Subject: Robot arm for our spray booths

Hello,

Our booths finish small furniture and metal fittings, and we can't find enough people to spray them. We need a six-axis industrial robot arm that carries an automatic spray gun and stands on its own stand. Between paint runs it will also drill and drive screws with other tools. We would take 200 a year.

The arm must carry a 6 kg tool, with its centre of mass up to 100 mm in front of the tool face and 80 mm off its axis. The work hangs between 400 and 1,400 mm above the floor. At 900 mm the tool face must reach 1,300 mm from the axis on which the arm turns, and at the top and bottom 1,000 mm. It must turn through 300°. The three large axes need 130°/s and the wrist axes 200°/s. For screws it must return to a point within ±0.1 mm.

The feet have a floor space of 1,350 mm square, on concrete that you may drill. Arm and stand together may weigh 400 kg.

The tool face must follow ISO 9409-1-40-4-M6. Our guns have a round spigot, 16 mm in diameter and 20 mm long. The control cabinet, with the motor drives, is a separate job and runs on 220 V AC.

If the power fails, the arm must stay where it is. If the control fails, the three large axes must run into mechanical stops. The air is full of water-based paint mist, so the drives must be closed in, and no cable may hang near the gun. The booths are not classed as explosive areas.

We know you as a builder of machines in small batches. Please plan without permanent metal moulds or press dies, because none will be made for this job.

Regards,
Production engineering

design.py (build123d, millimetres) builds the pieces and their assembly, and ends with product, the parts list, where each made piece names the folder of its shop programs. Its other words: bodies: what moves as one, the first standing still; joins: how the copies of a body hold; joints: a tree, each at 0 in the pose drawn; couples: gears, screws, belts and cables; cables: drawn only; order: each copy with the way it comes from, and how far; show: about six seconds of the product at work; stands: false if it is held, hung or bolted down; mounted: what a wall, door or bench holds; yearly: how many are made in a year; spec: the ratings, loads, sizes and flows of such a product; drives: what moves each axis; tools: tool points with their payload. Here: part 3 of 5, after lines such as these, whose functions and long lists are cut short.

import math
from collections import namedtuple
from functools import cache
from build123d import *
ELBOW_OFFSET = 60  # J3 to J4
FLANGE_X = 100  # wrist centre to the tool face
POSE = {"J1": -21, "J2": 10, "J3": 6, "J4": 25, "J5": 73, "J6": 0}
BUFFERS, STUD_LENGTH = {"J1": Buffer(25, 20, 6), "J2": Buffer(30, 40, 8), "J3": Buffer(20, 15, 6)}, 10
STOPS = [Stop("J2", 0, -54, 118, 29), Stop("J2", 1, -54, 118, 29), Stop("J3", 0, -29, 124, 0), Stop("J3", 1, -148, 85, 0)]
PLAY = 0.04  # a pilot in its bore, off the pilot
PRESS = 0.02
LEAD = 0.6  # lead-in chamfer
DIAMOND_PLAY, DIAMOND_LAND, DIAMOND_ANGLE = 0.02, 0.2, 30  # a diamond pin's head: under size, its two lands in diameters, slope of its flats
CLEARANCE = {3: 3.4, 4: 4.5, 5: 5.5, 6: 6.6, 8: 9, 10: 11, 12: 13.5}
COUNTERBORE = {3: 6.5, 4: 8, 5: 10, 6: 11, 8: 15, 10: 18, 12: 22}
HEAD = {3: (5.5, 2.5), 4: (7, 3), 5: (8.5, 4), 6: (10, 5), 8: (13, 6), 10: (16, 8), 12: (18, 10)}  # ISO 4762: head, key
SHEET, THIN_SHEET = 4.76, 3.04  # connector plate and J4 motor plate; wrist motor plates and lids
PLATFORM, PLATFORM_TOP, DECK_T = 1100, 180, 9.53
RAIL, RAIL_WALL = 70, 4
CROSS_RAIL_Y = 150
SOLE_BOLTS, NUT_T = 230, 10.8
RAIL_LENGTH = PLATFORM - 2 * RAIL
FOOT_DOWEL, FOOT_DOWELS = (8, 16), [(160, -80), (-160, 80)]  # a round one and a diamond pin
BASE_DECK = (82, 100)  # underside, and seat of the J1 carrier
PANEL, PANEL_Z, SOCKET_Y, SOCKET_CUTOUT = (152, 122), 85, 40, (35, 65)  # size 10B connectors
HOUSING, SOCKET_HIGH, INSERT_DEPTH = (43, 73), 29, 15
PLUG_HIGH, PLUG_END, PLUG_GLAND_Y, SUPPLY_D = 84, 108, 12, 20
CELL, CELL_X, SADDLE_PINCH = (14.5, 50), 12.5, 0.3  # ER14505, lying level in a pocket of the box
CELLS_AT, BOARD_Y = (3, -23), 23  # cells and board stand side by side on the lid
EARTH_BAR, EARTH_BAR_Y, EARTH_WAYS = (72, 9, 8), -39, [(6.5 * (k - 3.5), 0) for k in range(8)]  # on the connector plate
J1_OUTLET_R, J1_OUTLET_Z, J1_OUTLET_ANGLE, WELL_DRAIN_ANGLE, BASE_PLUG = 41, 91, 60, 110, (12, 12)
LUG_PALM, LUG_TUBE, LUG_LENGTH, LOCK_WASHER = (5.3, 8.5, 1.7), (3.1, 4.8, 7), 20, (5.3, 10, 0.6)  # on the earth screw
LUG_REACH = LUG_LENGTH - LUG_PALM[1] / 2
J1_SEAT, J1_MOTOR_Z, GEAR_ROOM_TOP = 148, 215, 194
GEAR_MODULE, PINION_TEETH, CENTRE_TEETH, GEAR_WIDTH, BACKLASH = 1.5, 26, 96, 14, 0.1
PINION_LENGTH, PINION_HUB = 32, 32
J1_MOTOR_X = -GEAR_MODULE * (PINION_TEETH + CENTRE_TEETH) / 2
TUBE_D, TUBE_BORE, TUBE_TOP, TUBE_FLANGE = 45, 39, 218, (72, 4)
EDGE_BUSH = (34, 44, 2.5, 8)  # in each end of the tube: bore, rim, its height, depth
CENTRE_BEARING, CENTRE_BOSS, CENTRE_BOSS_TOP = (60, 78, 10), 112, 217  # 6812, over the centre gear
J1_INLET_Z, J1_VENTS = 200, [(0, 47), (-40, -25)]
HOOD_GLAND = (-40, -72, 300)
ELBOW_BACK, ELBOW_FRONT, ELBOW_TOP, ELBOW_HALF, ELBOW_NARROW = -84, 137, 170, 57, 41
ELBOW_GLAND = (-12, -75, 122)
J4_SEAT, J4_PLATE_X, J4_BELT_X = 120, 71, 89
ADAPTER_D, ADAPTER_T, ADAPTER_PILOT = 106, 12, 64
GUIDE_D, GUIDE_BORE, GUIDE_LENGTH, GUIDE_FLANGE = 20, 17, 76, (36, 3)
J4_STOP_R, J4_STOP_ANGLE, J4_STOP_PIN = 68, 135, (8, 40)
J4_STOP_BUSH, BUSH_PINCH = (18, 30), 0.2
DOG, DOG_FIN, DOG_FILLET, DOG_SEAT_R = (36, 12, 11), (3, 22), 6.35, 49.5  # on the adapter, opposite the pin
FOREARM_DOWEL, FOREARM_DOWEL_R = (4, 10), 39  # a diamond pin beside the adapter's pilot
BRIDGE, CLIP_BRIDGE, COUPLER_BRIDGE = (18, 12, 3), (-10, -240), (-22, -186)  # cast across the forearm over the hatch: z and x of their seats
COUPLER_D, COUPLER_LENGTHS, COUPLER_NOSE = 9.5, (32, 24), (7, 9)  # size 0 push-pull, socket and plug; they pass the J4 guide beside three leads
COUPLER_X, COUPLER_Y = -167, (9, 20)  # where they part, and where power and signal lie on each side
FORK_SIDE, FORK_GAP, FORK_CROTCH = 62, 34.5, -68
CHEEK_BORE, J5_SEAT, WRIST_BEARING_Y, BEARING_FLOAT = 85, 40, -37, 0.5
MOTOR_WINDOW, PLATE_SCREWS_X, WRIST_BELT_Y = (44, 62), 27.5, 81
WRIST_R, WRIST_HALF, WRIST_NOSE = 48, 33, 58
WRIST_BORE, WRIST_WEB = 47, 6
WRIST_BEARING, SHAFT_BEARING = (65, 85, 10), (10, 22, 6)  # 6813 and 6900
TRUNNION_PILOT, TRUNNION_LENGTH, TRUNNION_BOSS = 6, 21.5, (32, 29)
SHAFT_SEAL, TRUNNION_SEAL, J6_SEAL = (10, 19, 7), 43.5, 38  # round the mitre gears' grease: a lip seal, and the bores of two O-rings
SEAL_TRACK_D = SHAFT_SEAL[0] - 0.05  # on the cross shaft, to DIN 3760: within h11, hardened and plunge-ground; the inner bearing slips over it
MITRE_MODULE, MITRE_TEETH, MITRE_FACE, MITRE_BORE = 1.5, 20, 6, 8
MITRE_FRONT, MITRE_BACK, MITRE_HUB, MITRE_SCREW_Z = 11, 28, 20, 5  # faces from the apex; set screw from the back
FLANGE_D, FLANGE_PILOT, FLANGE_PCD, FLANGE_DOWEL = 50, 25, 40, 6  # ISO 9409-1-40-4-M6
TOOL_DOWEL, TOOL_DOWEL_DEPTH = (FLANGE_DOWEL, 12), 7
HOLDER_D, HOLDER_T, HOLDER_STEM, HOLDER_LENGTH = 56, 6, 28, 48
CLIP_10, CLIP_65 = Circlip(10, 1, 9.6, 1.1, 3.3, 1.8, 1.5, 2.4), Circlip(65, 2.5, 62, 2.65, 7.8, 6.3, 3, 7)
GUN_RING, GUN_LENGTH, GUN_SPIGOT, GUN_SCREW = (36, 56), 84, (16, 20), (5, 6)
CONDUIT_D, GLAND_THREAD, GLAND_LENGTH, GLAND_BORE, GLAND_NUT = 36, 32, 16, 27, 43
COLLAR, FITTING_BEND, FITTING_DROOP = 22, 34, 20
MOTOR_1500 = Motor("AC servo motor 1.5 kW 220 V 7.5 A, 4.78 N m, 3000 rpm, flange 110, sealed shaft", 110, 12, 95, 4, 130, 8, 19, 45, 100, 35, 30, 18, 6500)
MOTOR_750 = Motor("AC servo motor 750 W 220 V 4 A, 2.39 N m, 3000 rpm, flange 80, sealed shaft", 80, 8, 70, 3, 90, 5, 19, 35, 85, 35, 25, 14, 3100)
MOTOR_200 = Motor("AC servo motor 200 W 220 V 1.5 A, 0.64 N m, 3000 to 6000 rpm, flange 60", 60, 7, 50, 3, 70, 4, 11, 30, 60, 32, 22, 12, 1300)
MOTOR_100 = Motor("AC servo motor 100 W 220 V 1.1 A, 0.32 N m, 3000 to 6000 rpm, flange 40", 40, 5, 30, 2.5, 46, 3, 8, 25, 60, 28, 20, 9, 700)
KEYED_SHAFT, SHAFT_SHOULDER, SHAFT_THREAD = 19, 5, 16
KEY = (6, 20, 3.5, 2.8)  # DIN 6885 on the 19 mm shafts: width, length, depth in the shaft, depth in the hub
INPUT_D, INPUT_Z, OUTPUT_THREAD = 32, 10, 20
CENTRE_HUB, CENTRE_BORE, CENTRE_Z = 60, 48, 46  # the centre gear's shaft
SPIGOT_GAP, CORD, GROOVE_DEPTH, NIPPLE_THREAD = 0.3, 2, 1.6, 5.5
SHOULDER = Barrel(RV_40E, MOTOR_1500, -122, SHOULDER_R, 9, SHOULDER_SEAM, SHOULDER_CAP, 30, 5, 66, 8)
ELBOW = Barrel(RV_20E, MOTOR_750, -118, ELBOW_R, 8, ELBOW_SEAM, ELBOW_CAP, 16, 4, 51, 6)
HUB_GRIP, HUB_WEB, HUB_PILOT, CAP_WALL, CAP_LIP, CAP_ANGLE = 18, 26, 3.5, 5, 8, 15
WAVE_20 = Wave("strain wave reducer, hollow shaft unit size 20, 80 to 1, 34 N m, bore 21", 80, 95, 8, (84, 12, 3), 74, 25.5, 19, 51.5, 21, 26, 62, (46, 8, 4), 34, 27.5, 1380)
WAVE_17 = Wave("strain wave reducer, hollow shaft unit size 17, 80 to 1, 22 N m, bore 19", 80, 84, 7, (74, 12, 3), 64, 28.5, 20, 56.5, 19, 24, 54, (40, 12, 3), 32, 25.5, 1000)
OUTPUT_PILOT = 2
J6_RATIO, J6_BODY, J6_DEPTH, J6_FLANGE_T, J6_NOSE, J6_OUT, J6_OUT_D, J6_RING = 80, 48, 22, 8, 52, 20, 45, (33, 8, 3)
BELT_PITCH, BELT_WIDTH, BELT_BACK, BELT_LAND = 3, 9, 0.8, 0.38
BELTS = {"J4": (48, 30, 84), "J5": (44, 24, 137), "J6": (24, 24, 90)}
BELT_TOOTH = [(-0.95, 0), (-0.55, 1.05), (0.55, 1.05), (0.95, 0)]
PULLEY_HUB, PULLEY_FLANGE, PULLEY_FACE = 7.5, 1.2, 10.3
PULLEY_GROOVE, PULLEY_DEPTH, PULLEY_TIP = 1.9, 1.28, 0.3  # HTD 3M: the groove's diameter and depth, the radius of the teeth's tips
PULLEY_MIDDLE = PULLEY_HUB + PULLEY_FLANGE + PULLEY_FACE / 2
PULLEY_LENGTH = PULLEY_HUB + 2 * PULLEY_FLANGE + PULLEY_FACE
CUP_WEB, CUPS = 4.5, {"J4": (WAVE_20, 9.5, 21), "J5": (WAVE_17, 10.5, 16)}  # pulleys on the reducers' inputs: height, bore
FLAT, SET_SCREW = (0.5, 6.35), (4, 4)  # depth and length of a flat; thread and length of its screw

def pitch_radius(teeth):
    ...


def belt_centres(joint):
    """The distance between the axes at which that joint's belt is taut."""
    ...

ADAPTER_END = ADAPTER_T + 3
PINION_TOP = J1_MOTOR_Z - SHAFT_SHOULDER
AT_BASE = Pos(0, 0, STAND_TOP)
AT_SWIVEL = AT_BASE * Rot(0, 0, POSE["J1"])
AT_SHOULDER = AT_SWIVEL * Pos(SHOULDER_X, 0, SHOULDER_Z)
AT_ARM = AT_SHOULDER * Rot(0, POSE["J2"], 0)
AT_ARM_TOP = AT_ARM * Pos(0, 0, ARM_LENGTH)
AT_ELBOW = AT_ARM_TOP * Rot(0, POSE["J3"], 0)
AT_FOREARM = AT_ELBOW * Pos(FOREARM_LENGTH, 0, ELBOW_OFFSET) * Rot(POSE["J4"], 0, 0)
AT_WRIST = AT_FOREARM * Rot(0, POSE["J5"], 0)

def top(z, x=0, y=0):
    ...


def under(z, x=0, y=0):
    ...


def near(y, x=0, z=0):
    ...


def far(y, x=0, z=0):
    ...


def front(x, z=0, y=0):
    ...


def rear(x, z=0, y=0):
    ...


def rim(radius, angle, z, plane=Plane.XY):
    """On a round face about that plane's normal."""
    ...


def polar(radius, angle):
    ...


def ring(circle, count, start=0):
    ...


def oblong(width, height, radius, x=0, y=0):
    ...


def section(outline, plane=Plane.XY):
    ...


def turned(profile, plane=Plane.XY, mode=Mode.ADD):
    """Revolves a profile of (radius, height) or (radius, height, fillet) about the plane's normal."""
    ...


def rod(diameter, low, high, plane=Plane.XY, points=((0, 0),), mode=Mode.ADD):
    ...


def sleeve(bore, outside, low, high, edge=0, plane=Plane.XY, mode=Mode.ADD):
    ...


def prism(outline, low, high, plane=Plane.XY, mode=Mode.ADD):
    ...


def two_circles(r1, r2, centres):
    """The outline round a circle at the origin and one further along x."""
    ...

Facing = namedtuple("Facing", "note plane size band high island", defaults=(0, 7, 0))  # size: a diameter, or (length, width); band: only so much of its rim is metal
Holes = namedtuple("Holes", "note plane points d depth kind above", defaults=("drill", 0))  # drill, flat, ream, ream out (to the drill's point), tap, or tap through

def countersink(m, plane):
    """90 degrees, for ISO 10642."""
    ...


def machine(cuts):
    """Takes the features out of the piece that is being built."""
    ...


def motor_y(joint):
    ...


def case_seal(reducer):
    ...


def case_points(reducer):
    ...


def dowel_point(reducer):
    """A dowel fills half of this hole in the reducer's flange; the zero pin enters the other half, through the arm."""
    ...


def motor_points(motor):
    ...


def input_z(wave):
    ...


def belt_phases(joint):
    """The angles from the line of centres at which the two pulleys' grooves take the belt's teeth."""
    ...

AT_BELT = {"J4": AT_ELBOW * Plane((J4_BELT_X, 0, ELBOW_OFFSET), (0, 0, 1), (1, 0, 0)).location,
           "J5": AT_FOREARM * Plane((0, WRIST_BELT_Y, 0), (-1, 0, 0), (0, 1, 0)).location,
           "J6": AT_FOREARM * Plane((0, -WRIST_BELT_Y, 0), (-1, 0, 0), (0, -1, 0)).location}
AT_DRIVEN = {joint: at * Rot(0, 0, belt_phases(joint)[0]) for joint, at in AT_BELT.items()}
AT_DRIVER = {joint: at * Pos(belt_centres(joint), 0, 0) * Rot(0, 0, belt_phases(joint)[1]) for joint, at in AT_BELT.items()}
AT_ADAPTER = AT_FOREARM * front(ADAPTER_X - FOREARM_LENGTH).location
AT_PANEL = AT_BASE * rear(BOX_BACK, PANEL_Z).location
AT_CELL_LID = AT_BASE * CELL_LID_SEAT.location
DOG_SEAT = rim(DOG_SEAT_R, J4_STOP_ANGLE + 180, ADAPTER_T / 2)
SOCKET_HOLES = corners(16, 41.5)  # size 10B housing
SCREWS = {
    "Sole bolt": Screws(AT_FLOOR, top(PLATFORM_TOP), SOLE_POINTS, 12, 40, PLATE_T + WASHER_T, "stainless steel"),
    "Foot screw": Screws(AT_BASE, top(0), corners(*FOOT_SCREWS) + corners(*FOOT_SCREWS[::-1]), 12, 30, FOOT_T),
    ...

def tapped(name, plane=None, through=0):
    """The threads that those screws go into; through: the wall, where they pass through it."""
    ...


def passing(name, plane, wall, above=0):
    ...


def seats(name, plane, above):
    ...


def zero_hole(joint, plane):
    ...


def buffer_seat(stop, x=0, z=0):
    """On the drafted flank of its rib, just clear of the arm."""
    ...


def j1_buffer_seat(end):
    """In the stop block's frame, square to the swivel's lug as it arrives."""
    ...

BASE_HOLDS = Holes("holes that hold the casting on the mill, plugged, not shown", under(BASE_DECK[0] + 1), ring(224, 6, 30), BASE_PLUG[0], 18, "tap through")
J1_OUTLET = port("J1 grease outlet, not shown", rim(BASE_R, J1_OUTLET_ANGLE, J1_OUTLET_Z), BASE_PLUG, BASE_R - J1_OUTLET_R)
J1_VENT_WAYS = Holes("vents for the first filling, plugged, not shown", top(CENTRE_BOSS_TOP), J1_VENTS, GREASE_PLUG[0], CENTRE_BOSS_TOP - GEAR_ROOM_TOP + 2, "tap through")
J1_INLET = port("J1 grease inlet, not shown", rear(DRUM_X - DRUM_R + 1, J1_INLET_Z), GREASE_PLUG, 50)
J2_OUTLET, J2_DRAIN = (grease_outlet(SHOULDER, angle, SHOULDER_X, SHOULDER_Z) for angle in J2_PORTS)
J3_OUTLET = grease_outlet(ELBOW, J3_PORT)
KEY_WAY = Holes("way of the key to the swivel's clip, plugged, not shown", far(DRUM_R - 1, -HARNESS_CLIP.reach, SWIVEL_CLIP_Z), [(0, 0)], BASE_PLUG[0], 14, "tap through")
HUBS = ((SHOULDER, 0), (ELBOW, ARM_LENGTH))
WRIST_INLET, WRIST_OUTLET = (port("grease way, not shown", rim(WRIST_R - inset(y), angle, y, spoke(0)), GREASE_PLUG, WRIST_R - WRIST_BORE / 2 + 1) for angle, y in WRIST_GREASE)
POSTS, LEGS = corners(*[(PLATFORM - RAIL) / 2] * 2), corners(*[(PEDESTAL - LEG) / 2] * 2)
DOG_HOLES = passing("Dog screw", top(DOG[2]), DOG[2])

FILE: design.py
def make_j4_dog():
    """From its seat; its fin meets the cushioned stop pin past each end of J4's range"""
    (long, wide, high), (fin, tip) = DOG, DOG_FIN
    half = [(long / 2, 0), (long / 2, high), (fin / 2, high, DOG_FILLET), (fin / 2, tip)]
    with BuildPart() as dog:
        prism(half + [(-u, *rest) for u, *rest in half[::-1]], -wide / 2, wide / 2, near(0))
        machine([DOG_HOLES])
        for x, y in DOG_HOLES.points:
            countersink(4, top(high, x, y))
    return dog.part


# A turned piece is an outer and an inner contour. Each is a row of steps (diameter, up to z) from a starting z.
Lathework = namedtuple("Lathework", "start outside inside lead", defaults=([], LEAD))


def contour(start, steps, lead, inner=False):
    """(radius, z) along the steps, with a chamfer on every outer corner."""
    points, way, z = [], 1 if inner else -1, start
    for k, (d, end) in enumerate(steps):
        r, before, after = d / 2, steps[k - 1][0] if k else None, steps[k + 1][0] if k + 1 < len(steps) else None
        cuts = [0 if not d else lead if other is None else min(lead, (other - d) * way / 6) if other else 0 for other in (before, after)]
        first, last = [round(min(size, (end - z) / 4), 1) if size >= 0.2 else 0 for size in cuts]
        points += [(r + way * first, z), (r, z + first)] if first else [(r, z)]
        points += [(r, end - last), (r + way * last, end)] if last else [(r, end)]
        z = end
    return points


def lathework(work, cuts=()):
    inside = work.inside or [(0, work.outside[-1][1])]
    turned(contour(work.start, work.outside, work.lead) + contour(work.start, inside, work.lead, True)[::-1])
    machine(cuts)


TUBE_LENGTH = TUBE_TOP - BASE_DECK[0]
CABLE_TUBE = Lathework(-TUBE_FLANGE[1], [(TUBE_FLANGE[0], 0), (TUBE_D - PLAY, TUBE_LENGTH)], [(TUBE_BORE, TUBE_LENGTH)], 1)
CABLE_TUBE_CUTS = [passing("Tube screw", under(-TUBE_FLANGE[1]), TUBE_FLANGE[1])]


def make_cable_tube():
    """Keeps the harness from the J1 gears and carries the seal's lip"""
    with BuildPart() as tube:
        lathework(CABLE_TUBE, CABLE_TUBE_CUTS)
    return tube.part


def flank(module, teeth, backlash, radii):
    """Half the angle that a 20 degree involute tooth takes up at each radius."""
    pitch = module * teeth / 2

    def involute(radius):
        angle = math.acos(min(1, pitch * math.cos(math.radians(20)) / radius))
        return math.tan(angle) - angle
    return [math.degrees((math.pi * module / 2 - backlash) / (2 * pitch) + involute(pitch) - involute(r)) for r in radii]


def spur(teeth):
    """The outline of a J1 gear, with a tooth on +x."""
    pitch = GEAR_MODULE * teeth / 2
    radii = [pitch + k * GEAR_MODULE for k in (-0.8, 0.1, 1)]
    root, halves, step, edges = pitch - 1.25 * GEAR_MODULE, flank(GEAR_MODULE, teeth, BACKLASH, radii), 360 / teeth, []
    foot = halves[0] + 0.07 * step
    for k in range(teeth):
        rise, fall = ([polar(r, k * step + side * half) for r, half in zip(radii, halves)] for side in (-1, 1))
        edges += [Edge.make_line(polar(root, k * step - foot), rise[0]), Edge.make_three_point_arc(*rise), Edge.make_line(rise[-1], fall[-1]),
                  Edge.make_three_point_arc(*fall[::-1]), Edge.make_line(fall[0], polar(root, k * step + foot)),
                  Edge.make_line(polar(root, k * step + foot), polar(root, (k + 1) * step - foot))]
    return Face(Wire(edges))


PINION = Lathework(0, [(GEAR_MODULE * (PINION_TEETH + 2), GEAR_WIDTH), (PINION_HUB, PINION_LENGTH)], [(MOTOR_750.shaft, PINION_LENGTH)])


def keyway(motor, low, high):
    prism(oblong(motor.shaft / 2 + KEY[3], KEY[0], 0, (motor.shaft / 2 + KEY[3]) / 2), low, high, mode=Mode.SUBTRACT)


def make_j1_pinion():
    """Keyed to the J1 motor, it turns the reducer's centre gear"""
    with BuildPart() as pinion:
        lathework(PINION)
        extrude(spur(PINION_TEETH), PINION_LENGTH, mode=Mode.INTERSECT)
        keyway(MOTOR_750, 0, PINION_LENGTH)
    return pinion.part


def pulley_od(teeth):
    return 2 * (pitch_radius(teeth) - BELT_LAND)


def groove_points(teeth):
    return ring(pulley_od(teeth) - 2 * PULLEY_DEPTH + PULLEY_GROOVE, teeth)


def tip_centres(teeth):
    """For each groove, the centres of the radii that lead into it: behind it, and ahead of it."""
    groove, tip, apart = groove_points(teeth)[0][0], pulley_od(teeth) / 2 - PULLEY_TIP, PULLEY_GROOVE / 2 + PULLEY_TIP
    half = math.degrees(math.acos((groove ** 2 + tip ** 2 - apart ** 2) / (2 * groove * tip)))
    return [[Vector(polar(tip, 360 * k / teeth + side * half)) for side in (-1, 1)] for k in range(teeth)]


def pulley_face(teeth):
    """The HTD 3M outline, with a groove on +x."""
    tips, edges = tip_centres(teeth), []
    for centre, (behind, ahead), (following, _) in zip(map(Vector, groove_points(teeth)), tips, tips[1:] + tips[:1]):
        a, b, c = (tip + tip.normalized() * PULLEY_TIP for tip in (behind, ahead, following))
        p, q = (tip + (centre - tip).normalized() * PULLEY_TIP for tip in (behind, ahead))
        edges += [Edge.make_three_point_arc(a, behind + (a + p - 2 * behind).normalized() * PULLEY_TIP, p),
                  Edge.make_three_point_arc(p, centre - centre.normalized() * PULLEY_GROOVE / 2, q),
                  Edge.make_three_point_arc(q, ahead + (b + q - 2 * ahead).normalized() * PULLEY_TIP, b),
                  Edge.make_three_point_arc(b, (b + c).normalized() * b.length, c)]
    return Face(Wire(edges))


def cup(joint):
    """The blank of an HTD 3M pulley that is centred on a reducer's input end, from its outer face"""
    wave, high, bore = CUPS[joint]
    return Lathework(0, [(pulley_od(BELTS[joint][0]), high)], [(bore, CUP_WEB), (wave.in_d, high)], 0.3)


def cup_pulley(joint):
    teeth, high = BELTS[joint][0], CUPS[joint][1]
    with BuildPart() as pulley:
        lathework(cup(joint)._replace(outside=[(pulley_od(teeth) + 2, high)]), [passing(f"{joint} pulley screw", under(0), CUP_WEB)])
        extrude(pulley_face(teeth), high, dir=(0, 0, 1), mode=Mode.INTERSECT)
        if SCREWS[f"{joint} pulley screw"].norm == "ISO10642":
            for x, y in SCREWS[f"{joint} pulley screw"].points:
                countersink(3, under(0, x, y))
    return pulley.part


def make_j4_pulley():
    return cup_pulley("J4")


def make_j5_pulley():
    return cup_pulley("J5")


ADAPTER = Lathework(-OUTPUT_PILOT, [(WAVE_20.out_d + 8, -0.6), (ADAPTER_D, ADAPTER_T), (ADAPTER_PILOT - PLAY, ADAPTER_END)], [(WAVE_20.out_d, 0), (WAVE_20.shaft + 4, 2), (GUIDE_D, ADAPTER_END)])
ADAPTER_CUTS = [seats("Adapter screw", top(SCREWS["Adapter screw"].grip), ADAPTER_END - SCREWS["Adapter screw"].grip),
                passing("Adapter screw", top(SCREWS["Adapter screw"].grip), SCREWS["Adapter screw"].grip),
                tapped("Forearm screw", top(ADAPTER_T), ADAPTER_T + 0.6),
                tapped("Guide screw"),
                Holes("dowel of the forearm, not shown", top(ADAPTER_T), [(0, FOREARM_DOWEL_R)], FOREARM_DOWEL[0] - PRESS, FOREARM_DOWEL[1] / 2 + 1, "ream")]
ADAPTER_FLAT = Facing("seat of the dog, not shown", DOG_SEAT, (2 * DOG[0], 2 * ADAPTER_T))
ADAPTER_HOLES = [tapped("Dog screw"), zero_hole("J4", rim(ADAPTER_D / 2, 270, ADAPTER_T / 2))]


def make_j4_adapter():
    """From the J4 reducer's output face."""
    with BuildPart() as adapter:
        lathework(ADAPTER, ADAPTER_CUTS + [ADAPTER_FLAT, *ADAPTER_HOLES])
    return adapter.part


GUIDE_END = GUIDE_LENGTH + GUIDE_FLANGE[1]
GUIDE = Lathework(0, [(GUIDE_D - 0.5, GUIDE_LENGTH - ADAPTER_T), (GUIDE_D - 0.1, GUIDE_LENGTH), (GUIDE_FLANGE[0], GUIDE_END)], [(GUIDE_BORE, GUIDE_END)], 0.4)
GUIDE_CUTS = [passing("Guide screw", top(GUIDE_END), GUIDE_FLANGE[1])]


def make_guide_tube():
    """Lines the J4 reducer's spinning bore; its flange is screwed to the adapter"""
    with BuildPart() as tube:
        lathework(GUIDE, GUIDE_CUTS)
    return tube.part


CLIP_Z = -WRIST_BEARING_Y - WRIST_HALF + WRIST_BEARING[2]
SHAFT_BEARINGS_Z = (3 - TRUNNION_PILOT, TRUNNION_LENGTH)
SHAFT_SEAL_Z = TRUNNION_LENGTH - SHAFT_SEAL[2] - 1
TRUNNION = Lathework(-TRUNNION_PILOT,
                     [(WRIST_BORE - PLAY, 0), (WRIST_BEARING[0] + 5, CLIP_Z - WRIST_BEARING[2]), (WRIST_BEARING[0] + PRESS, TRUNNION_LENGTH), TRUNNION_BOSS],
                     [(SHAFT_BEARING[1], SHAFT_BEARINGS_Z[0] + SHAFT_BEARING[2]), (SHAFT_SEAL[1] - 2, SHAFT_SEAL_Z), (SHAFT_SEAL[1], SHAFT_BEARINGS_Z[1]), (SHAFT_BEARING[1], TRUNNION_BOSS[1])])
TRUNNION_CUTS = [passing("Trunnion screw", top(TRUNNION_LENGTH), TRUNNION_LENGTH)]
SEAL_GROOVE, SEAL_GROOVE_Z = (WRIST_BORE - 2 * GROOVE_DEPTH, 2.65), -4  # in its pilot: diameter and width


def ring_groove(diameter, width, z):
    sleeve(diameter, 2 * diameter, z, z + width, mode=Mode.SUBTRACT)


def make_trunnion():
    """The wrist's second journal, and the cartridge of the cross shaft; from its seat on the wrist"""
    with BuildPart() as trunnion:
        lathework(TRUNNION, TRUNNION_CUTS)
        ring_groove(CLIP_65.groove, CLIP_65.slot, CLIP_Z)
        ring_groove(*SEAL_GROOVE, SEAL_GROOVE_Z)
    return trunnion.part


SHAFT_PULLEY_Z = WRIST_BELT_Y - PULLEY_MIDDLE - WRIST_HALF
SHAFT_CLIP_Z = SHAFT_BEARINGS_Z[1] + SHAFT_BEARING[2]
SHAFT_FLATS_Z = (MITRE_BACK - WRIST_HALF - MITRE_SCREW_Z, SHAFT_PULLEY_Z + PULLEY_HUB / 2)
SHAFT_JOURNAL_D = SHAFT_BEARING[0] + PRESS / 2
CROSS_SHAFT = Lathework(MITRE_FRONT - WRIST_HALF, [(MITRE_BORE - PLAY / 2, MITRE_BACK - WRIST_HALF), (SHAFT_BEARING[0] + 2.5, SHAFT_BEARINGS_Z[0]),
                                                   (SHAFT_JOURNAL_D, SHAFT_BEARINGS_Z[0] + SHAFT_BEARING[2]), (SEAL_TRACK_D, SHAFT_BEARINGS_Z[1]), (SHAFT_JOURNAL_D, SHAFT_PULLEY_Z),
                                                   (MITRE_BORE - PLAY / 2, SHAFT_PULLEY_Z + PULLEY_LENGTH)], lead=0.4)


def flat(diameter, z):
    """A seat for a set screw, on +x."""
    prism(oblong(2, diameter, 0, diameter / 2 - FLAT[0] + 1), z - FLAT[1] / 2, z + FLAT[1] / 2, mode=Mode.SUBTRACT)


def make_cross_shaft():
    """Takes the J6 drive along the J5 axis; in the trunnion's frame"""
    with BuildPart() as shaft:
        lathework(CROSS_SHAFT)
        ring_groove(CLIP_10.groove, CLIP_10.slot, SHAFT_CLIP_Z)
        for z in SHAFT_FLATS_Z:
            flat(MITRE_BORE, z)
    return shaft.part


FLANGE_T = FLANGE_X - WRIST_NOSE - J6_OUT
TOOL_FLANGE = Lathework(-OUTPUT_PILOT, [(FLANGE_D, FLANGE_T)], [(J6_OUT_D, 0), (FLANGE_PILOT - 9, FLANGE_T - 6), (FLANGE_PILOT, FLANGE_T)], 0.4)
DOWEL_POINT = [polar(FLANGE_PCD / 2, 0)]
TOOL_FLANGE_CUTS = [seats("Flange screw", top(SCREWS["Flange screw"].grip), FLANGE_T - SCREWS["Flange screw"].grip)._replace(d=6),
                    passing("Flange screw", top(SCREWS["Flange screw"].grip), SCREWS["Flange screw"].grip),
                    tapped("Tool screw", top(FLANGE_T)),
                    Holes("dowel of the tool", top(FLANGE_T), DOWEL_POINT, FLANGE_DOWEL, TOOL_DOWEL_DEPTH, "ream")]
FLANGE_ZERO = zero_hole("J6", rim(FLANGE_D / 2, 270, FLANGE_T / 2))


def make_tool_flange():
    """ISO 9409-1-40-4-M6, from the J6 reducer's output face."""
    with BuildPart() as flange:
        lathework(TOOL_FLANGE, TOOL_FLANGE_CUTS + [FLANGE_ZERO])
    return flange.part


GUN_HOLDER = Lathework(-3, [(FLANGE_PILOT - PLAY, 0), (HOLDER_D, HOLDER_T), (HOLDER_STEM, HOLDER_LENGTH)], [(GUN_SPIGOT[0], HOLDER_LENGTH)])
GUN_HOLDER_CUTS = [passing("Tool screw", top(HOLDER_T), HOLDER_T), Holes("dowel of the tool", top(HOLDER_T), DOWEL_POINT, FLANGE_DOWEL, HOLDER_T + 1, "ream")]
GUN_CLAMP = Holes("M5 for the gun's set screw, not shown", rear(-HOLDER_STEM / 2, HOLDER_LENGTH - GUN_SPIGOT[1] / 2), [(0, 0)], GUN_SCREW[0], 9, "tap through")


def make_gun_holder():
    """From the tool face."""
    with BuildPart() as holder:
        lathework(GUN_HOLDER, GUN_HOLDER_CUTS + [GUN_CLAMP])
    return holder.part


# ---------------------------------------------------------------- standard parts

def hexagon(across, low, high, plane=Plane.XY, mode=Mode.ADD):
    prism([polar(across / math.sqrt(3), 60 * k) for k in range(6)], low, high, plane, mode)

@cache
def make_screw(norm, m, length):
    (head, key), r, tip = HEAD[m], m / 2, 0.12 * m
    shank = [(0, -length), (r - tip, -length), (r, tip - length)]
    with BuildPart() as screw:
        if norm == "ISO4762":
            turned([*shank, (r, 0), (head / 2, 0), (head / 2, 0.9 * m), (head / 2 - 0.1 * m, m), (0, m)])
            hexagon(key, 0.45 * m, m, mode=Mode.SUBTRACT)
        elif norm == "ISO10642":
            turned([*shank, (r, -0.62 * m), (1.12 * m, 0), (0, 0)])
            hexagon(0.66 * m, -0.44 * m, 0, mode=Mode.SUBTRACT)
        else:
            turned([*shank, (r, 0), (0, 0)])
            hexagon(m / 2, -0.48 * m, 0, mode=Mode.SUBTRACT)
    return screw.part


def make_nut():
    with BuildPart() as nut:
        hexagon(18, 0, NUT_T)
        sleeve(12, 21, 0, NUT_T, 1.5, mode=Mode.INTERSECT)
    return nut.part


def make_ring(bore, outside, width):
    """A washer, a standoff, or one ring of a bearing."""
    with BuildPart() as piece:
        sleeve(bore, outside, 0, width)
    return piece.part


def make_dowel(d, length):
    with BuildPart() as pin:
        sleeve(0, d, 0, length, d / 10)
    return pin.part


def make_diamond_pin(d, length, oversize=0):
    """Its head is relieved along x, which points at the pilot or the round dowel beside it, so that it only clocks"""
    shank, head, land = (d + oversize) / 2, (d - DIAMOND_PLAY) / 2, DIAMOND_LAND * d / 2
    shoulder, edge, slope = length / 2 - LEAD, d / 10, math.tan(math.radians(DIAMOND_ANGLE))
    waist = land + slope * math.sqrt(head ** 2 - land ** 2)
    with BuildPart() as pin:
        turned([(0, shoulder), (head, shoulder), (head, length - edge), (head - edge, length), (0, length)])
        prism([(waist, 0), (0, waist / slope), (-waist, 0), (0, -waist / slope)], 0, length, mode=Mode.INTERSECT)
        turned([(0, 0), (shank - edge, 0), (shank, edge), (shank, shoulder), (0, shoulder)])
    return pin.part


def make_key():
    with BuildPart() as key:
        with BuildSketch():
            SlotOverall(KEY[1], KEY[0])
        extrude(amount=KEY[0])
    return key.part


def make_o_ring(bore):
    with BuildPart() as seal:
        Torus((bore + CORD) / 2, CORD / 2)
    return seal.part


def seal_groove(bore, plane, gap=0):
    middle = (bore + CORD) / 2
    sleeve(2 * middle - 1.4 * CORD, 2 * middle + 1.4 * CORD, gap - GROOVE_DEPTH, 1, plane=plane, mode=Mode.SUBTRACT)


def make_shaft_seal(bore, outside, w):
    """Its air side lies on z = 0."""
    r, big, t = bore / 2, outside / 2, (outside - bore) / 8
    with BuildPart() as seal:
        turned([(big - 0.6, 0), (big, 0.8), (big, w - 0.8), (big - 0.6, w), (big - t, w), (big - t, t), (r + 1.1 * t, t), (r + 1.4 * t, w - 1), (r + 0.8 * t, w - 0.4), (r - 0.2, 0.72 * w), (r + 0.7 * t, t), (r + 0.7 * t, 0)])
    return seal.part


def make_circlip(clip):
    inner, wide = clip.groove / 2, 2 * clip.hole
    across = (clip.gap + wide) / 2
    with BuildPart() as spring:
        with BuildSketch():
            with Locations((0, 0.2 * clip.back)):
                Circle(inner + 0.8 * clip.back)
            with Locations((-across, -0.6 * inner), (across, -0.6 * inner)):
                Rectangle(wide, inner + clip.lug, align=(Align.CENTER, Align.MAX))
            Circle(inner + clip.lug, mode=Mode.INTERSECT)
            Circle(inner, mode=Mode.SUBTRACT)
            Rectangle(clip.gap, inner + 2 * clip.lug, align=(Align.CENTER, Align.MAX), mode=Mode.SUBTRACT)
            down = math.sqrt((inner + clip.lug - clip.hole) ** 2 - across ** 2)
            with Locations((-across, -down), (across, -down)):
                Circle(clip.hole / 2, mode=Mode.SUBTRACT)
        extrude(amount=clip.thick)
    return spring.part


@cache
def make_buffer(d, length, m):
    """From its seat; its stud's plate is moulded in."""
    with BuildPart() as buffer:
        turned([(0, -STUD_LENGTH), (m / 2 - LEAD, -STUD_LENGTH), (m / 2, LEAD - STUD_LENGTH), (m / 2, 0), (d / 2, 0), (d / 2, length, 2), (0, length)])
    return buffer.part


def make_grease_nipple():
    with BuildPart() as nipple:
        turned([(0, -NIPPLE_THREAD), (2.4, -NIPPLE_THREAD), (3, 0.6 - NIPPLE_THREAD), (3, 3), (2.45, 4.4), (2.45, 5.8), (3.25, 6.8), (3.25, 7.9), (1.6, 10.5), (0, 10.5)])
        hexagon(7, 0, 3)
    return nipple.part


# ---------------------------------------------------------------- servo motors: the front face lies on z = 0, the shaft points up

def plug_place(motor, encoder):
    """The middle of the power and brake plug, or of the encoder's."""
    z = motor.stator + (motor.brake + motor.encoder / 2 if encoder else motor.brake / 2)
    return Vector((motor.square + motor.plug) / 2, (-0.6 if encoder else 0.6) * motor.plug, -z)


def plug(motor, encoder):
    """A keyed plug in its socket; on the two wrist motors, the outlet of a flying lead."""
    x, y, z = plug_place(motor, encoder)
    prism(oblong(motor.plug, 0.9 * motor.plug, 1.5, x, y), z - motor.plug / 2, z + motor.plug / 2)
    rod(0.7 * motor.plug, 0.3 * motor.square, x, front(0, z, y))


def motor_frame(motor, low, high):
    """The square frame, with room in its corners for the screws' heads."""
    prism(oblong(motor.square, motor.square, 0), low, high)
    rod(motor.pcd - HEAD[motor.screw][0] - 2, low, high, mode=Mode.INTERSECT)


@cache
def make_stator(motor):
    with BuildPart() as stator:
        motor_frame(motor, -motor.stator, -motor.flange)
        prism(oblong(motor.square, motor.square, motor.square / 9), -motor.flange, 0)
        sleeve(0, motor.pilot - PLAY, -1, motor.pilot_high, 0.4)
        rod(CLEARANCE[motor.screw], -motor.flange, 0, points=motor_points(motor), mode=Mode.SUBTRACT)
        rod(0.45 * motor.square + 1, -motor.stator, -motor.flange - 8, mode=Mode.SUBTRACT)
        rod(motor.shaft + 6.1, -motor.stator, motor.pilot_high, mode=Mode.SUBTRACT)
        if motor.shaft == KEYED_SHAFT:
            seal_groove(motor.pilot + CORD, top(0))
    return stator.part


def key_place(motor):
    return Plane((motor.shaft / 2 - KEY[2], 0, motor.shaft_length - KEY[1] / 2 - 4), (0, 0, 1), (1, 0, 0))


def hub_z(motor):
    """Where the pulley's hub begins on that motor's shaft."""
    return (J4_BELT_X - J4_PLATE_X + SHEET if motor == MOTOR_200 else WRIST_BELT_Y - FORK_SIDE) - PULLEY_MIDDLE


@cache
def make_rotor(motor):
    keyed, core = motor.shaft == KEYED_SHAFT, -motor.flange - 9
    with BuildPart() as rotor:
        lathework(Lathework(-motor.stator - motor.brake + 4, [(motor.shaft, 1 - motor.stator), (0.45 * motor.square, core), (motor.shaft + 6, SHAFT_SHOULDER if keyed else hub_z(motor)), (motor.shaft, motor.shaft_length)]))
        if keyed:
            with BuildSketch(key_place(motor)):
                SlotOverall(KEY[1], KEY[0])
            extrude(amount=KEY[0], mode=Mode.SUBTRACT)
            rod(6, motor.shaft_length - SHAFT_THREAD, motor.shaft_length, mode=Mode.SUBTRACT)
        else:
            flat(motor.shaft, hub_z(motor) + PULLEY_HUB / 2)
    return rotor.part


@cache
def make_brake(motor):
    with BuildPart() as brake:
        sleeve(0, 0.92 * motor.square, -motor.stator - motor.brake, -motor.stator, 1)
        rod(motor.shaft + 0.1, -motor.stator - motor.brake + 3, -motor.stator, mode=Mode.SUBTRACT)
        plug(motor, False)
    return brake.part


@cache
def make_encoder(motor):
    r, high = 0.42 * motor.square, -motor.stator - motor.brake
    with BuildPart() as encoder:
        turned([(0, high), (r, high), (r - 1, high - motor.encoder, 4), (0, high - motor.encoder)])
        plug(motor, True)
    return encoder.part


# ---------------------------------------------------------------- cycloidal reducers: the output face lies on z = 0, the motor above

def reducer_length(reducer):
    return reducer.nose + reducer.flange + reducer.spigot


def output_threads(reducer):
    return [point for k, (circle, count, _) in enumerate(reducer.rings) for point in ring(circle, count, 15 * (k == 0 and count == 12))]


def output_seal(reducer):
    """Round the carrier's bore and grease ways, inside all its screws."""
    return INPUT_D + 4 if reducer.motor_at else 2 * J1_OUTLET_R + 16


def make_cycloid_case(reducer, pin=0):
    m = reducer.case[2]
    seat, end = reducer.nose + reducer.flange, reducer_length(reducer)
    with BuildPart() as case:
        lathework(Lathework(4, [(reducer.body - PLAY, reducer.nose), (reducer.flange_d, seat), (reducer.body - PLAY, end)], [(reducer.output + 0.1, end)], 0.5))
        rod(CLEARANCE[m], reducer.nose, seat, points=case_points(reducer), mode=Mode.SUBTRACT)
        seal_groove(case_seal(reducer), top(end), SPIGOT_GAP)
        if pin:
            rod(COUNTERBORE[m], reducer.nose, reducer.nose + m + 1, points=case_points(reducer), mode=Mode.SUBTRACT)
            rod(pin + PLAY, reducer.nose, seat, points=dowel_point(reducer), mode=Mode.SUBTRACT)
    return case.part


def make_cycloid_carrier(reducer):
    end = reducer_length(reducer) - 2
    bore = [(INPUT_D + 1, end)] if reducer.motor_at else [(CENTRE_BORE, CENTRE_Z - 0.05), (CENTRE_HUB + 8.1, CENTRE_Z + 7.05), (CENTRE_HUB + 0.1, end)]
    with BuildPart() as carrier:
        lathework(Lathework(0, [(reducer.output - PLAY, end)], bore, 0.4))
        rod(reducer.rings[0][2], 0, OUTPUT_THREAD, points=output_threads(reducer), mode=Mode.SUBTRACT)
        seal_groove(output_seal(reducer), under(0))
        if not reducer.motor_at:  # the grease leaves along the three cranks, into a ring over the base's outlet
            rod(8, 0, end, points=ring(2 * J1_OUTLET_R, 3, J1_OUTLET_ANGLE), mode=Mode.SUBTRACT)
            sleeve(2 * J1_OUTLET_R - 10, 2 * J1_OUTLET_R + 10, 0, 4, mode=Mode.SUBTRACT)
    return carrier.part


def make_input_gear(joint):
    """Its teeth, at the lower end, are inside the unit."""
    reducer, motor = joint.reducer, joint.motor
    floor, end = reducer.motor_at - motor.shaft_length - 1, reducer.motor_at - SHAFT_SHOULDER
    with BuildPart() as gear:
        lathework(Lathework(INPUT_Z, [(INPUT_D - 10, floor - 8), (INPUT_D, end)], [(CLEARANCE[6], floor), (motor.shaft, end)], 0.4))
        keyway(motor, floor, end)
    return gear.part


def make_centre_gear():
    low, shoulder = PINION_TOP - PINION_LENGTH - BASE_DECK[1], GEAR_ROOM_TOP - BASE_DECK[1]
    with BuildPart() as gear:
        extrude(Pos(0, 0, low) * spur(CENTRE_TEETH), GEAR_WIDTH, dir=(0, 0, 1))
        rod(CENTRE_HUB, CENTRE_Z, low)
        rod(CENTRE_HUB + 8, CENTRE_Z, CENTRE_Z + 7)  # its lower bearing, shut in the carrier
        rod(CENTRE_BEARING[0] + 5, low, shoulder)
        sleeve(0, CENTRE_BEARING[0] + PRESS, low, shoulder + CENTRE_BEARING[2], LEAD)  # journal of the upper one
        rod(CENTRE_BORE, CENTRE_Z, shoulder + CENTRE_BEARING[2], mode=Mode.SUBTRACT)
    return gear.part


# ---------------------------------------------------------------- strain wave reducers: the flange's seat lies on z = 0, the output above

def make_wave_housing(wave):
    with BuildPart() as case:
        lathework(Lathework(-wave.depth, [(wave.body - PLAY, 0), (wave.od, wave.flange), (wave.body - PLAY, wave.out_z - OUTPUT_PILOT - 1)], [(wave.shaft + 0.1, 2), (wave.out_d + 0.1, wave.out_z - OUTPUT_PILOT - 1)], 0.5))
        rod(3.5, 0, wave.flange, points=case_points(wave), mode=Mode.SUBTRACT)
    return case.part


def make_wave_output(wave):
    circle, count, m = wave.out_ring
    with BuildPart() as disc:
        sleeve(wave.shaft + 0.9, wave.out_d - PLAY, 2.3, wave.out_z, 0.4)
        rod(m, wave.out_z - 2 * m, wave.out_z, points=ring(circle, count), mode=Mode.SUBTRACT)
    return disc.part


def make_wave_input(wave):
    with BuildPart() as shaft:
        lathework(Lathework(input_z(wave), [(wave.in_d - PLAY, -wave.depth - 0.4), (wave.shaft, wave.out_z + 1)], [(wave.bore, wave.out_z + 1)], 0.3))
        rod(3, input_z(wave), input_z(wave) + 5, points=ring(wave.in_pcd, 6), mode=Mode.SUBTRACT)
    return shaft.part


def make_j6_housing():
    end = J6_OUT - OUTPUT_PILOT - 1
    with BuildPart() as case:
        lathework(Lathework(-J6_DEPTH, [(J6_BODY - PLAY, 0), (J6_NOSE, end)], [(12.1, 2), (J6_OUT_D + 0.1, end)], 0.5))
        prism(oblong(2 * WRIST_HALF, 2 * WRIST_HALF, 7), 0, J6_FLANGE_T)
        rod(J6_OUT_D + 0.1, 2, end, mode=Mode.SUBTRACT)
        rod(12.1, 0, 2, mode=Mode.SUBTRACT)
        rod(CLEARANCE[4], 0, J6_FLANGE_T, points=SCREWS["J6 case screw"].points, mode=Mode.SUBTRACT)
        seal_groove(J6_SEAL, under(-J6_DEPTH), SPIGOT_GAP)
    return case.part


def make_j6_output():
    with BuildPart() as disc:
        sleeve(0, J6_OUT_D - PLAY, 2.3, J6_OUT, 0.4)
        rod(3, J6_OUT - 6, J6_OUT, points=SCREWS["Flange screw"].points, mode=Mode.SUBTRACT)
    return disc.part


def make_j6_input():
    with BuildPart() as shaft:
        lathework(Lathework(MITRE_FRONT - WRIST_NOSE, [(MITRE_BORE, MITRE_BACK - WRIST_NOSE), (12, 1.8)], lead=0.4))
        flat(MITRE_BORE, MITRE_BACK - MITRE_SCREW_Z - WRIST_NOSE)
    return shaft.part


# ---------------------------------------------------------------- belts, pulleys and mitre gears

def belt_point(joint, s, h):
    """The point that lies s along the belt, clockwise from the top of the driven pulley, and h outside its pitch line."""
    r1, r2, centres = pitch_radius(BELTS[joint][0]), pitch_radius(BELTS[joint][1]), belt_centres(joint)
    a = math.asin((r1 - r2) / centres)
    run, wrap = centres * math.cos(a), r2 * (math.pi - 2 * a)
    if s < run:
        return (r1 + h) * math.sin(a) + s * math.cos(a), (r1 + h) * math.cos(a) - s * math.sin(a)
    if s < run + wrap:
        x, y = polar(r2 + h, 90 - math.degrees(a + (s - run) / r2))
        return centres + x, y
    if s < 2 * run + wrap:
        x, y = belt_point(joint, 2 * run + wrap - s, h)
        return x, -y
    return polar(r1 + h, math.degrees(a - (s - 2 * run - wrap) / r1) - 90)


def make_belt(joint):
    big, small, teeth = BELTS[joint]
    inside = [belt_point(joint, (k + 0.5) * BELT_PITCH + u, -BELT_LAND - h) for k in range(teeth) for u, h in BELT_TOOTH]
    with BuildPart() as belt:
        back = two_circles(pitch_radius(big) + BELT_BACK, pitch_radius(small) + BELT_BACK, belt_centres(joint))
        extrude(Pos(0, 0, -BELT_WIDTH / 2) * Face(back, [Wire.make_polygon(inside)]), BELT_WIDTH, dir=(0, 0, 1))
    return belt.part


def set_screw_holes(bore, hub, z):
    return [(Plane((0, 0, z), (0, 0, 1), way), bore / 2 - seat, hub / 2) for way, seat in (((1, 0, 0), FLAT[0]), ((0, 1, 0), 0))]


@cache
def make_pulley(teeth, bore, flanged=True):
    """From its hub's end. Only the motor's pulley of each belt has flanges, so that the belt slips on from the side."""
    low = PULLEY_HUB + PULLEY_FLANGE
    with BuildPart() as pulley:
        extrude(Pos(0, 0, PULLEY_HUB) * pulley_face(teeth), PULLEY_LENGTH - PULLEY_HUB, dir=(0, 0, 1))
        for z in (PULLEY_HUB, low + PULLEY_FACE) if flanged else ():
            rod(round(pulley_od(teeth)) + 4, z, z + PULLEY_FLANGE)
        rod(bore + 8, 0, PULLEY_HUB)
        rod(bore, 0, PULLEY_LENGTH, mode=Mode.SUBTRACT)
        for plane, _, skin in set_screw_holes(bore, bore + 8, PULLEY_HUB / 2):
            rod(SET_SCREW[0], 0, skin + 1, plane, mode=Mode.SUBTRACT)
    return pulley.part


@cache
def make_mitre_gear():
    """From the apex of its pitch cone, with a gap on +x."""
    r, lean, virtual = MITRE_MODULE * MITRE_TEETH / 2, math.sqrt(0.5), MITRE_TEETH * math.sqrt(2)
    cone, tip, root = r / lean, MITRE_MODULE * lean, 1.25 * MITRE_MODULE * lean
    toe, radii = 1 - MITRE_FACE / cone, [cone + k * MITRE_MODULE for k in (-1.25, -0.7, 0, 0.6, 1.3)]
    side = [(at - cone, at * math.radians(180 / virtual - half)) for at, half in zip(radii, flank(MITRE_MODULE, virtual, 1.5 * BACKLASH, radii))]
    gap = side + [(u, -v) for u, v in side[::-1]]
    with BuildPart() as cutter:
        loft([section([(k * u, k * v) for u, v in gap], Plane((k * r, 0, k * r), (1, 0, -1), (1, 0, 1))) for k in (toe - 0.1, 1.1)], ruled=True)
    with BuildPart() as gear:
        turned([(MITRE_BORE / 2, MITRE_FRONT), (toe * 2 * r - MITRE_FRONT, MITRE_FRONT), (toe * (r + tip), toe * (r - tip)), (r + tip, r - tip), (r - 2 * root, r + 2 * root),
                (MITRE_HUB / 2, r + 2 * root), (MITRE_HUB / 2, MITRE_BACK), (MITRE_BORE / 2, MITRE_BACK)])
        with PolarLocations(0, MITRE_TEETH):
            add(cutter.part, mode=Mode.SUBTRACT)
        for plane, _, skin in set_screw_holes(MITRE_BORE, MITRE_HUB, MITRE_BACK - MITRE_SCREW_Z):
            rod(SET_SCREW[0], 0, skin + 1, plane, mode=Mode.SUBTRACT)
    return gear.part


# ---------------------------------------------------------------- connectors, cells, fittings and the gun

def make_socket():
    """Size 10B bulkhead housing with its insert and lever, from the panel's face."""
    wide, long = HOUSING
    with BuildPart() as socket:
        prism(oblong(wide, long + 20, 4), 0, SCREWS["Socket screw"].grip)
        prism(oblong(wide - 3, long, 5), 0, SOCKET_HIGH)
        prism(oblong(SOCKET_CUTOUT[0] - 1, SOCKET_CUTOUT[1] - 8, 3), -INSERT_DEPTH, 0)
        prism([(-8, 10, 3), (8, 10, 3), (wide / 2 + 5, SOCKET_HIGH + 8, 3), (wide / 2, SOCKET_HIGH + 14, 3)], -long / 2 - 1.2, long / 2 + 1.2, near(0))
        prism(oblong(wide, long, 0), SOCKET_HIGH, 2 * SOCKET_HIGH, mode=Mode.SUBTRACT)
        rod(CLEARANCE[4], 0, 10, points=SOCKET_HOLES, mode=Mode.SUBTRACT)
    return socket.part


def make_plug_hood():
    """From the panel's face; the gland stands toward the hood's upper end."""
    wide, long = HOUSING
    with BuildPart() as hood:
        prism([(-long / 2, SOCKET_HIGH), (long / 2, SOCKET_HIGH), (long / 2, PLUG_HIGH), (PLUG_GLAND_Y - 20, PLUG_HIGH), (-long / 2, SOCKET_HIGH + 18)], -wide / 2, wide / 2, front(0))
        fillet([e for e in hood.edges() if e.center().Z > SOCKET_HIGH + 1], 4)
        hexagon(30, PLUG_HIGH, PLUG_HIGH + 6, top(0, 0, PLUG_GLAND_Y))
        turned([(0, PLUG_HIGH), (14.5, PLUG_HIGH), (14.5, PLUG_END, 4), (0, PLUG_END)], top(0, 0, PLUG_GLAND_Y))
    return hood.part


def make_cell():
    with BuildPart() as cell:
        sleeve(0, CELL[0], -CELL[1] / 2, CELL[1] / 2, 0.6)
    return cell.part


def make_saddle_clip(d, seats_x, wall):
    """Springy saddles on each side of one screw, which press cells or couplers on their seat; from that seat."""
    middle, between, points = d / 2 - SADDLE_PINCH, 2 * seats_x[0] - d, [(side * x, 0) for x in seats_x for side in (1, -1)]
    with BuildPart() as clip:
        rod(d + 2 * wall, -6, 6, near(0, 0, middle), points)
        prism(oblong(2 * seats_x[-1] + d + 6, 14, 0), -2, middle, mode=Mode.SUBTRACT)
        prism(oblong(between, 12, 0), 0, middle)
        prism(oblong(between - 2 * wall, 12, 0), wall, middle, mode=Mode.SUBTRACT)
        rod(d, -6, 6, near(0, 0, middle), points, Mode.SUBTRACT)
        rod(CLEARANCE[3], 0, wall, mode=Mode.SUBTRACT)
    return clip.part


def make_coupler_socket():
    """From its mouth; its lead leaves along -z."""
    length, (nose, deep) = COUPLER_LENGTHS[0], COUPLER_NOSE
    with BuildPart() as socket:
        lathework(Lathework(-length, [(COUPLER_D - 1.5, 4 - length), (COUPLER_D, 0)], [(0, -deep), (nose + PLAY, 0)], 0.4))
    return socket.part


def make_coupler_plug():
    """From its socket's mouth; a pull on its sleeve unlatches it."""
    length, (nose, deep) = COUPLER_LENGTHS[1], COUPLER_NOSE
    with BuildPart() as coupler:
        lathework(Lathework(-deep, [(nose, 0), (COUPLER_D, length - 4), (COUPLER_D - 1.5, length)], lead=0.4))
    return coupler.part


@cache
def make_p_clip(clip):
    """From its seat, under the bundle, which runs along y."""
    middle, half = clip.bore / 2 + clip.wall, clip.wide / 2
    with BuildPart() as band:
        prism([(0, half), (0, -half), (clip.reach + half, -half, 0.8 * half), (clip.reach + half, half, 0.8 * half)], 0, clip.legs)
        sleeve(clip.bore, 2 * middle - 0.1, -half - 1.2, half + 1.2, LEAD, near(0, 0, middle))
        rod(clip.screw + 0.3, 0, clip.legs, top(0, clip.reach), mode=Mode.SUBTRACT)
    return band.part


def make_edge_bush():
    """From the tube's end."""
    bore, outside, high, deep = EDGE_BUSH
    grip = (TUBE_BORE + 4 * PRESS) / 2
    with BuildPart() as bush:
        turned([(bore / 2, -deep), (grip - LEAD, -deep), (grip, LEAD - deep), (grip, 0), (outside / 2, 0), (outside / 2, high, 1), (bore / 2, high, 3)])
    return bush.part


def make_earth_bar():
    """From the panel's inner face; each conductor has a way and a clamping screw of its own."""
    long, wide, high = EARTH_BAR
    with BuildPart() as bar:
        prism(oblong(long, wide, 0), 0, high)
        rod(5.5, 0, 3, far(wide / 2, 0, high / 2), EARTH_WAYS)
        rod(4, 1, high, points=EARTH_WAYS, mode=Mode.SUBTRACT)
        rod(CLEARANCE[4], 0, high, points=SCREWS["Earth bar screw"].points, mode=Mode.SUBTRACT)
    return bar.part


def make_earth_lug():
    """From its hole; the lead leaves along +x."""
    (hole, palm, thick), (bore, tube, barrel) = LUG_PALM, LUG_TUBE
    with BuildPart() as lug:
        with BuildSketch():
            Circle(palm / 2)
            with Locations((palm / 4, 0)):
                Rectangle(palm / 2 + 0.2, palm)
            Circle(hole / 2, mode=Mode.SUBTRACT)
        extrude(amount=thick)
        with BuildSketch(front(palm / 2, thick / 2)):
            RectangleRounded(palm, thick, 0.2 * thick)
        with BuildSketch(front(LUG_REACH - barrel, tube / 2)):
            RectangleRounded(tube, tube, tube / 2 - 0.02)
        loft()
        sleeve(bore, tube, LUG_REACH - barrel, LUG_REACH, plane=front(0, tube / 2))
        rod(1.6, tube / 2, tube + 1, top(0, LUG_REACH - barrel + 1.3), mode=Mode.SUBTRACT)
    return lug.part


def fitting_stub():
    """Its long thread lines the whole hole in the wall, so that the leads meet no metal"""
    sleeve(GLAND_BORE, GLAND_THREAD, -GLAND_LENGTH, 1, 0.8)
    hexagon(GLAND_NUT - 3, 0, 6)
    rod(GLAND_BORE, 0, 6, mode=Mode.SUBTRACT)


def fitting_collar(plane):
    lathe_profile = [(GLAND_BORE / 2, 0), (GLAND_NUT / 2 - 2, 0), (GLAND_NUT / 2, 2), (GLAND_NUT / 2, COLLAR, 2), (CONDUIT_D / 2 + 0.3, COLLAR), (CONDUIT_D / 2 + 0.3, 4), (GLAND_BORE / 2, 4)]
    turned(lathe_profile, plane)


def make_straight_fitting():
    with BuildPart() as fitting:
        fitting_stub()
        fitting_collar(top(6))
    return fitting.part


def make_elbow_fitting():
    """Its bend swivels on the stub, and points to +x."""
    with BuildPart() as fitting:
        fitting_stub()
        with BuildSketch(top(6)) as tube:
            Circle(CONDUIT_D / 2)
            Circle(GLAND_BORE / 2, mode=Mode.SUBTRACT)
        revolve(tube.sketch, Axis((FITTING_BEND, 0, 6), (0, 1, 0)), 90)
        fitting_collar(front(FITTING_BEND, 6 + FITTING_BEND))
    return fitting.part


def make_gun_body():
    """Needle cylinder and head, with one nipple; from its rear face."""
    with BuildPart() as gun:
        turned([(0, 0), (16, 0, 3), (16, 13, 2), (14, 15.5), (17, 18, 2), (17, GUN_RING[0]), (14, GUN_RING[0]), (14, GUN_RING[1]), (0, GUN_RING[1])])
        sleeve(0, GUN_SPIGOT[0] - PLAY, -GUN_SPIGOT[1], 1, LEAD)
        prism(oblong(GUN_SPIGOT[0], 2, 0, 0, FLAT[0] - 1 - GUN_SPIGOT[0] / 2), -GUN_SPIGOT[1] / 2 - 4, 4 - GUN_SPIGOT[1] / 2, mode=Mode.SUBTRACT)
        hexagon(9, 15, 22, near(0, 0, 24))
        rod(7, 22, 27, near(0, 0, 24))
    return gun.part


def make_gun_ring():
    with BuildPart() as collar:
        sleeve(28, 38, *GUN_RING, 2)
    return collar.part


def make_gun_cap():
    low = GUN_RING[1]
    with BuildPart() as cap:
        turned([(0, low), (16, low), (16, low + 12, 2), (10, low + 19), (3, low + 19), (2, low + 22), (0, low + 22)])
        for side in (1, -1):
            prism([(side * 7, low + 14), (side * 15, low + 10), (side * 14, GUN_LENGTH, 1), (side * 10, GUN_LENGTH, 1)], -4, 4, front(0))
        hexagon(12, 14, 26, near(0, 0, low + 6.5))
        sleeve(5, 9, 26, 38, 1, near(0, 0, low + 6.5))
    return cap.part


# ---------------------------------------------------------------- where the pieces stand

def on(at, plane):
    return at * plane.location


AT_MOTOR = {"J1": on(AT_SWIVEL, under(J1_MOTOR_Z, J1_MOTOR_X)),
            "J2": on(AT_SHOULDER, near(motor_y(SHOULDER))) * Rot(0, 0, 180),
            "J3": on(AT_ELBOW, near(motor_y(ELBOW))) * Rot(0, 0, 90),
            "J4": AT_BELT["J4"] * Pos(belt_centres("J4"), 0, J4_PLATE_X - SHEET - J4_BELT_X) * Rot(0, 0, 180),
            "J5": AT_BELT["J5"] * Pos(belt_centres("J5"), 0, FORK_SIDE - WRIST_BELT_Y) * Rot(0, 0, 90),
            "J6": AT_BELT["J6"] * Pos(belt_centres("J6"), 0, FORK_SIDE - WRIST_BELT_Y) * Rot(0, 0, 90)}
MOTORS = {"J1": MOTOR_750, "J2": MOTOR_1500, "J3": MOTOR_750, "J4": MOTOR_200, "J5": MOTOR_100, "J6": MOTOR_100}
AT_PULLEY = {joint: at * Pos(0, 0, -PULLEY_MIDDLE) for joint, at in AT_DRIVER.items()}
AT_ROTOR = {"J1": AT_MOTOR["J1"] * Rot(0, 0, -180 / PINION_TEETH), "J2": AT_MOTOR["J2"], "J3": AT_MOTOR["J3"],
            **{joint: at * Pos(0, 0, -hub_z(MOTORS[joint])) for joint, at in AT_PULLEY.items()}}
AT_PINION = on(AT_ROTOR["J1"], under(SHAFT_SHOULDER + PINION_LENGTH))
AT_J1_CASE, AT_J1_CARRIER = AT_SWIVEL * Pos(0, 0, BASE_DECK[1]), AT_BASE * Pos(0, 0, BASE_DECK[1])
AT_J2_CASE, AT_J2_CARRIER = on(AT_SHOULDER, far(SHOULDER.output_y)), on(AT_ARM, far(SHOULDER.output_y))
AT_J3_CASE, AT_J3_CARRIER = on(AT_ELBOW, far(ELBOW.output_y)), on(AT_ARM_TOP, far(ELBOW.output_y))
AT_J4_CASE, AT_J4_OUTPUT = on(AT_ELBOW, front(J4_SEAT, ELBOW_OFFSET)), AT_ADAPTER * Pos(0, 0, -WAVE_20.out_z)
AT_J5_CASE, AT_J5_OUTPUT = on(AT_FOREARM, near(J5_SEAT + WAVE_17.flange)), on(AT_WRIST, near(J5_SEAT + WAVE_17.flange))
AT_J6_CASE = on(AT_WRIST, front(WRIST_NOSE))
AT_TRUNNION = on(AT_WRIST, near(-WRIST_HALF))
AT_CROSS_SHAFT = AT_DRIVEN["J6"] * Pos(0, 0, WRIST_HALF - WRIST_BELT_Y)
AT_MITRES = [AT_CROSS_SHAFT * Pos(0, 0, -WRIST_HALF), on(AT_WRIST, front(0)) * Rot(0, 0, 180 / MITRE_TEETH - POSE["J5"] - belt_phases("J6")[0])]
AT_SMALL_PULLEYS = [AT_PULLEY["J5"], AT_PULLEY["J6"], AT_CROSS_SHAFT * Pos(0, 0, SHAFT_PULLEY_Z)]
AT_TOOL = on(AT_WRIST, front(FLANGE_X))
AT_GUN = AT_TOOL * Pos(0, 0, HOLDER_LENGTH) * Rot(0, 0, -90)
AT_SOCKETS = [AT_PANEL * Pos(x, 0, SHEET) for x in (SOCKET_Y, -SOCKET_Y)]
AT_CELL_CLIP = on(AT_CELL_LID, under(0, *CELLS_AT)) * Rot(0, 0, 90)
AT_CELLS = [on(AT_CELL_CLIP, far(0, x, CELL[0] / 2)) for x in (CELL_X, -CELL_X)]
AT_HOOD_FITTING = on(AT_SWIVEL, near(HOOD_GLAND[1], *HOOD_GLAND[::2])) * Rot(0, 0, -FITTING_DROOP)
AT_ELBOW_FITTING = on(AT_ELBOW, near(ELBOW_GLAND[1], *ELBOW_GLAND[::2]))
AT_SEAT = {name: on(s.at, s.plane) for name, s in SCREWS.items()}
AT_EARTH, AT_EARTH_BAR, AT_BOARD = AT_SEAT["Earth screw"], AT_SEAT["Earth bar screw"], AT_SEAT["Board screw"]
AT_COUPLERS = {joint: [on(AT_FOREARM, front(COUPLER_X, COUPLER_BRIDGE[0] - COUPLER_D / 2, side * y)) for y in COUPLER_Y] for joint, side in (("J5", -1), ("J6", 1))}
AT_EDGE_BUSHES = [on(AT_BASE, plane) for plane in (top(TUBE_TOP), under(BASE_DECK[0] - TUBE_FLANGE[1]))]
AT_STOP_BLOCK = AT_SEAT["Stop screw"]
AT_BUFFERS = {"J1": [on(AT_STOP_BLOCK, j1_buffer_seat(end)) for end in (0, 1)],
              "J2": [on(AT_SHOULDER, buffer_seat(stop)) for stop in STOPS[:2]], "J3": [on(AT_ELBOW, buffer_seat(stop)) for stop in STOPS[2:]]}
AT_J4_STOP = on(AT_ELBOW, front(ELBOW_FRONT - J4_STOP_BUSH[1], ELBOW_OFFSET)) * Pos(polar(J4_STOP_R, J4_STOP_ANGLE))
AT_LUG = AT_EARTH * Pos(0, 0, LOCK_WASHER[2]) * Rot(0, 0, 180)
AT_PLUGS = [*(on(AT_SWIVEL, J1_VENT_WAYS.plane) * Pos(vent) for vent in J1_VENTS),
            *(on(at, outlet[0].plane.offset(-1.2)) for at, outlet in ((AT_SWIVEL, J2_OUTLET), (AT_ELBOW, J3_OUTLET), (AT_WRIST, WRIST_OUTLET), (AT_SWIVEL, J2_DRAIN)))]
AT_BASE_PLUGS = [on(AT_BASE, J1_OUTLET[0].plane.offset(-1)), *(on(AT_BASE, BASE_HOLDS.plane.offset(-1)) * Pos(hole) for hole in BASE_HOLDS.points)]
AT_KEY_PLUG = on(AT_SWIVEL, KEY_WAY.plane.offset(-0.5))
AT_NIPPLES = [on(AT_SWIVEL, J1_INLET[0].plane), *(on(AT_ARM, near(joint.output_y - HUB_GRIP, 0, z)) for joint, z in HUBS), on(AT_WRIST, WRIST_INLET[0].plane.offset(0.1))]
RAIL_Z = PLATFORM_TOP - DECK_T - RAIL / 2
AT_RAILS = [Rot(0, 0, turn) * front(-RAIL_LENGTH / 2, RAIL_Z, y).location for turn, ys in ((0, (POSTS[0][1], POSTS[2][1], CROSS_RAIL_Y, -CROSS_RAIL_Y)), (90, (POSTS[0][1], POSTS[2][1]))) for y in ys]


def set_screw_places(at, bore, z):
    return [on(at, plane.offset(tip + SET_SCREW[1])) for plane, tip, _ in set_screw_holes(bore, 0, z)]


AT_SET_SCREWS = [*set_screw_places(AT_PULLEY["J4"], MOTOR_200.shaft, PULLEY_HUB / 2),
                 *(place for at in AT_SMALL_PULLEYS for place in set_screw_places(at, MOTOR_100.shaft, PULLEY_HUB / 2)),
                 *(place for at in AT_MITRES for place in set_screw_places(at, MITRE_BORE, MITRE_BACK - MITRE_SCREW_Z))]


def places(name):
    s = SCREWS[name]
    return [AT_SEAT[name] * Pos(x, y, s.grip) for x, y in s.points]


def screw(name):
    return make_screw(SCREWS[name].norm, SCREWS[name].m, SCREWS[name].length)

def dowel_place(at_case, reducer):
    return at_case * Pos(*dowel_point(reducer)[0], reducer.nose + 1.5 * reducer.flange) * Rot(180, 0, 0)


def foot_dowel_place(x, y):
    return AT_BASE * Pos(x, y, -FOOT_DOWEL[1] / 2) * Rot(0, 0, math.degrees(math.atan2(y, x)))


def squeezed(z, way):
    """The middle of an O-ring that is pressed between a groove and the face at z."""
    return Pos(0, 0, z + way * GROOVE_DEPTH / 2)
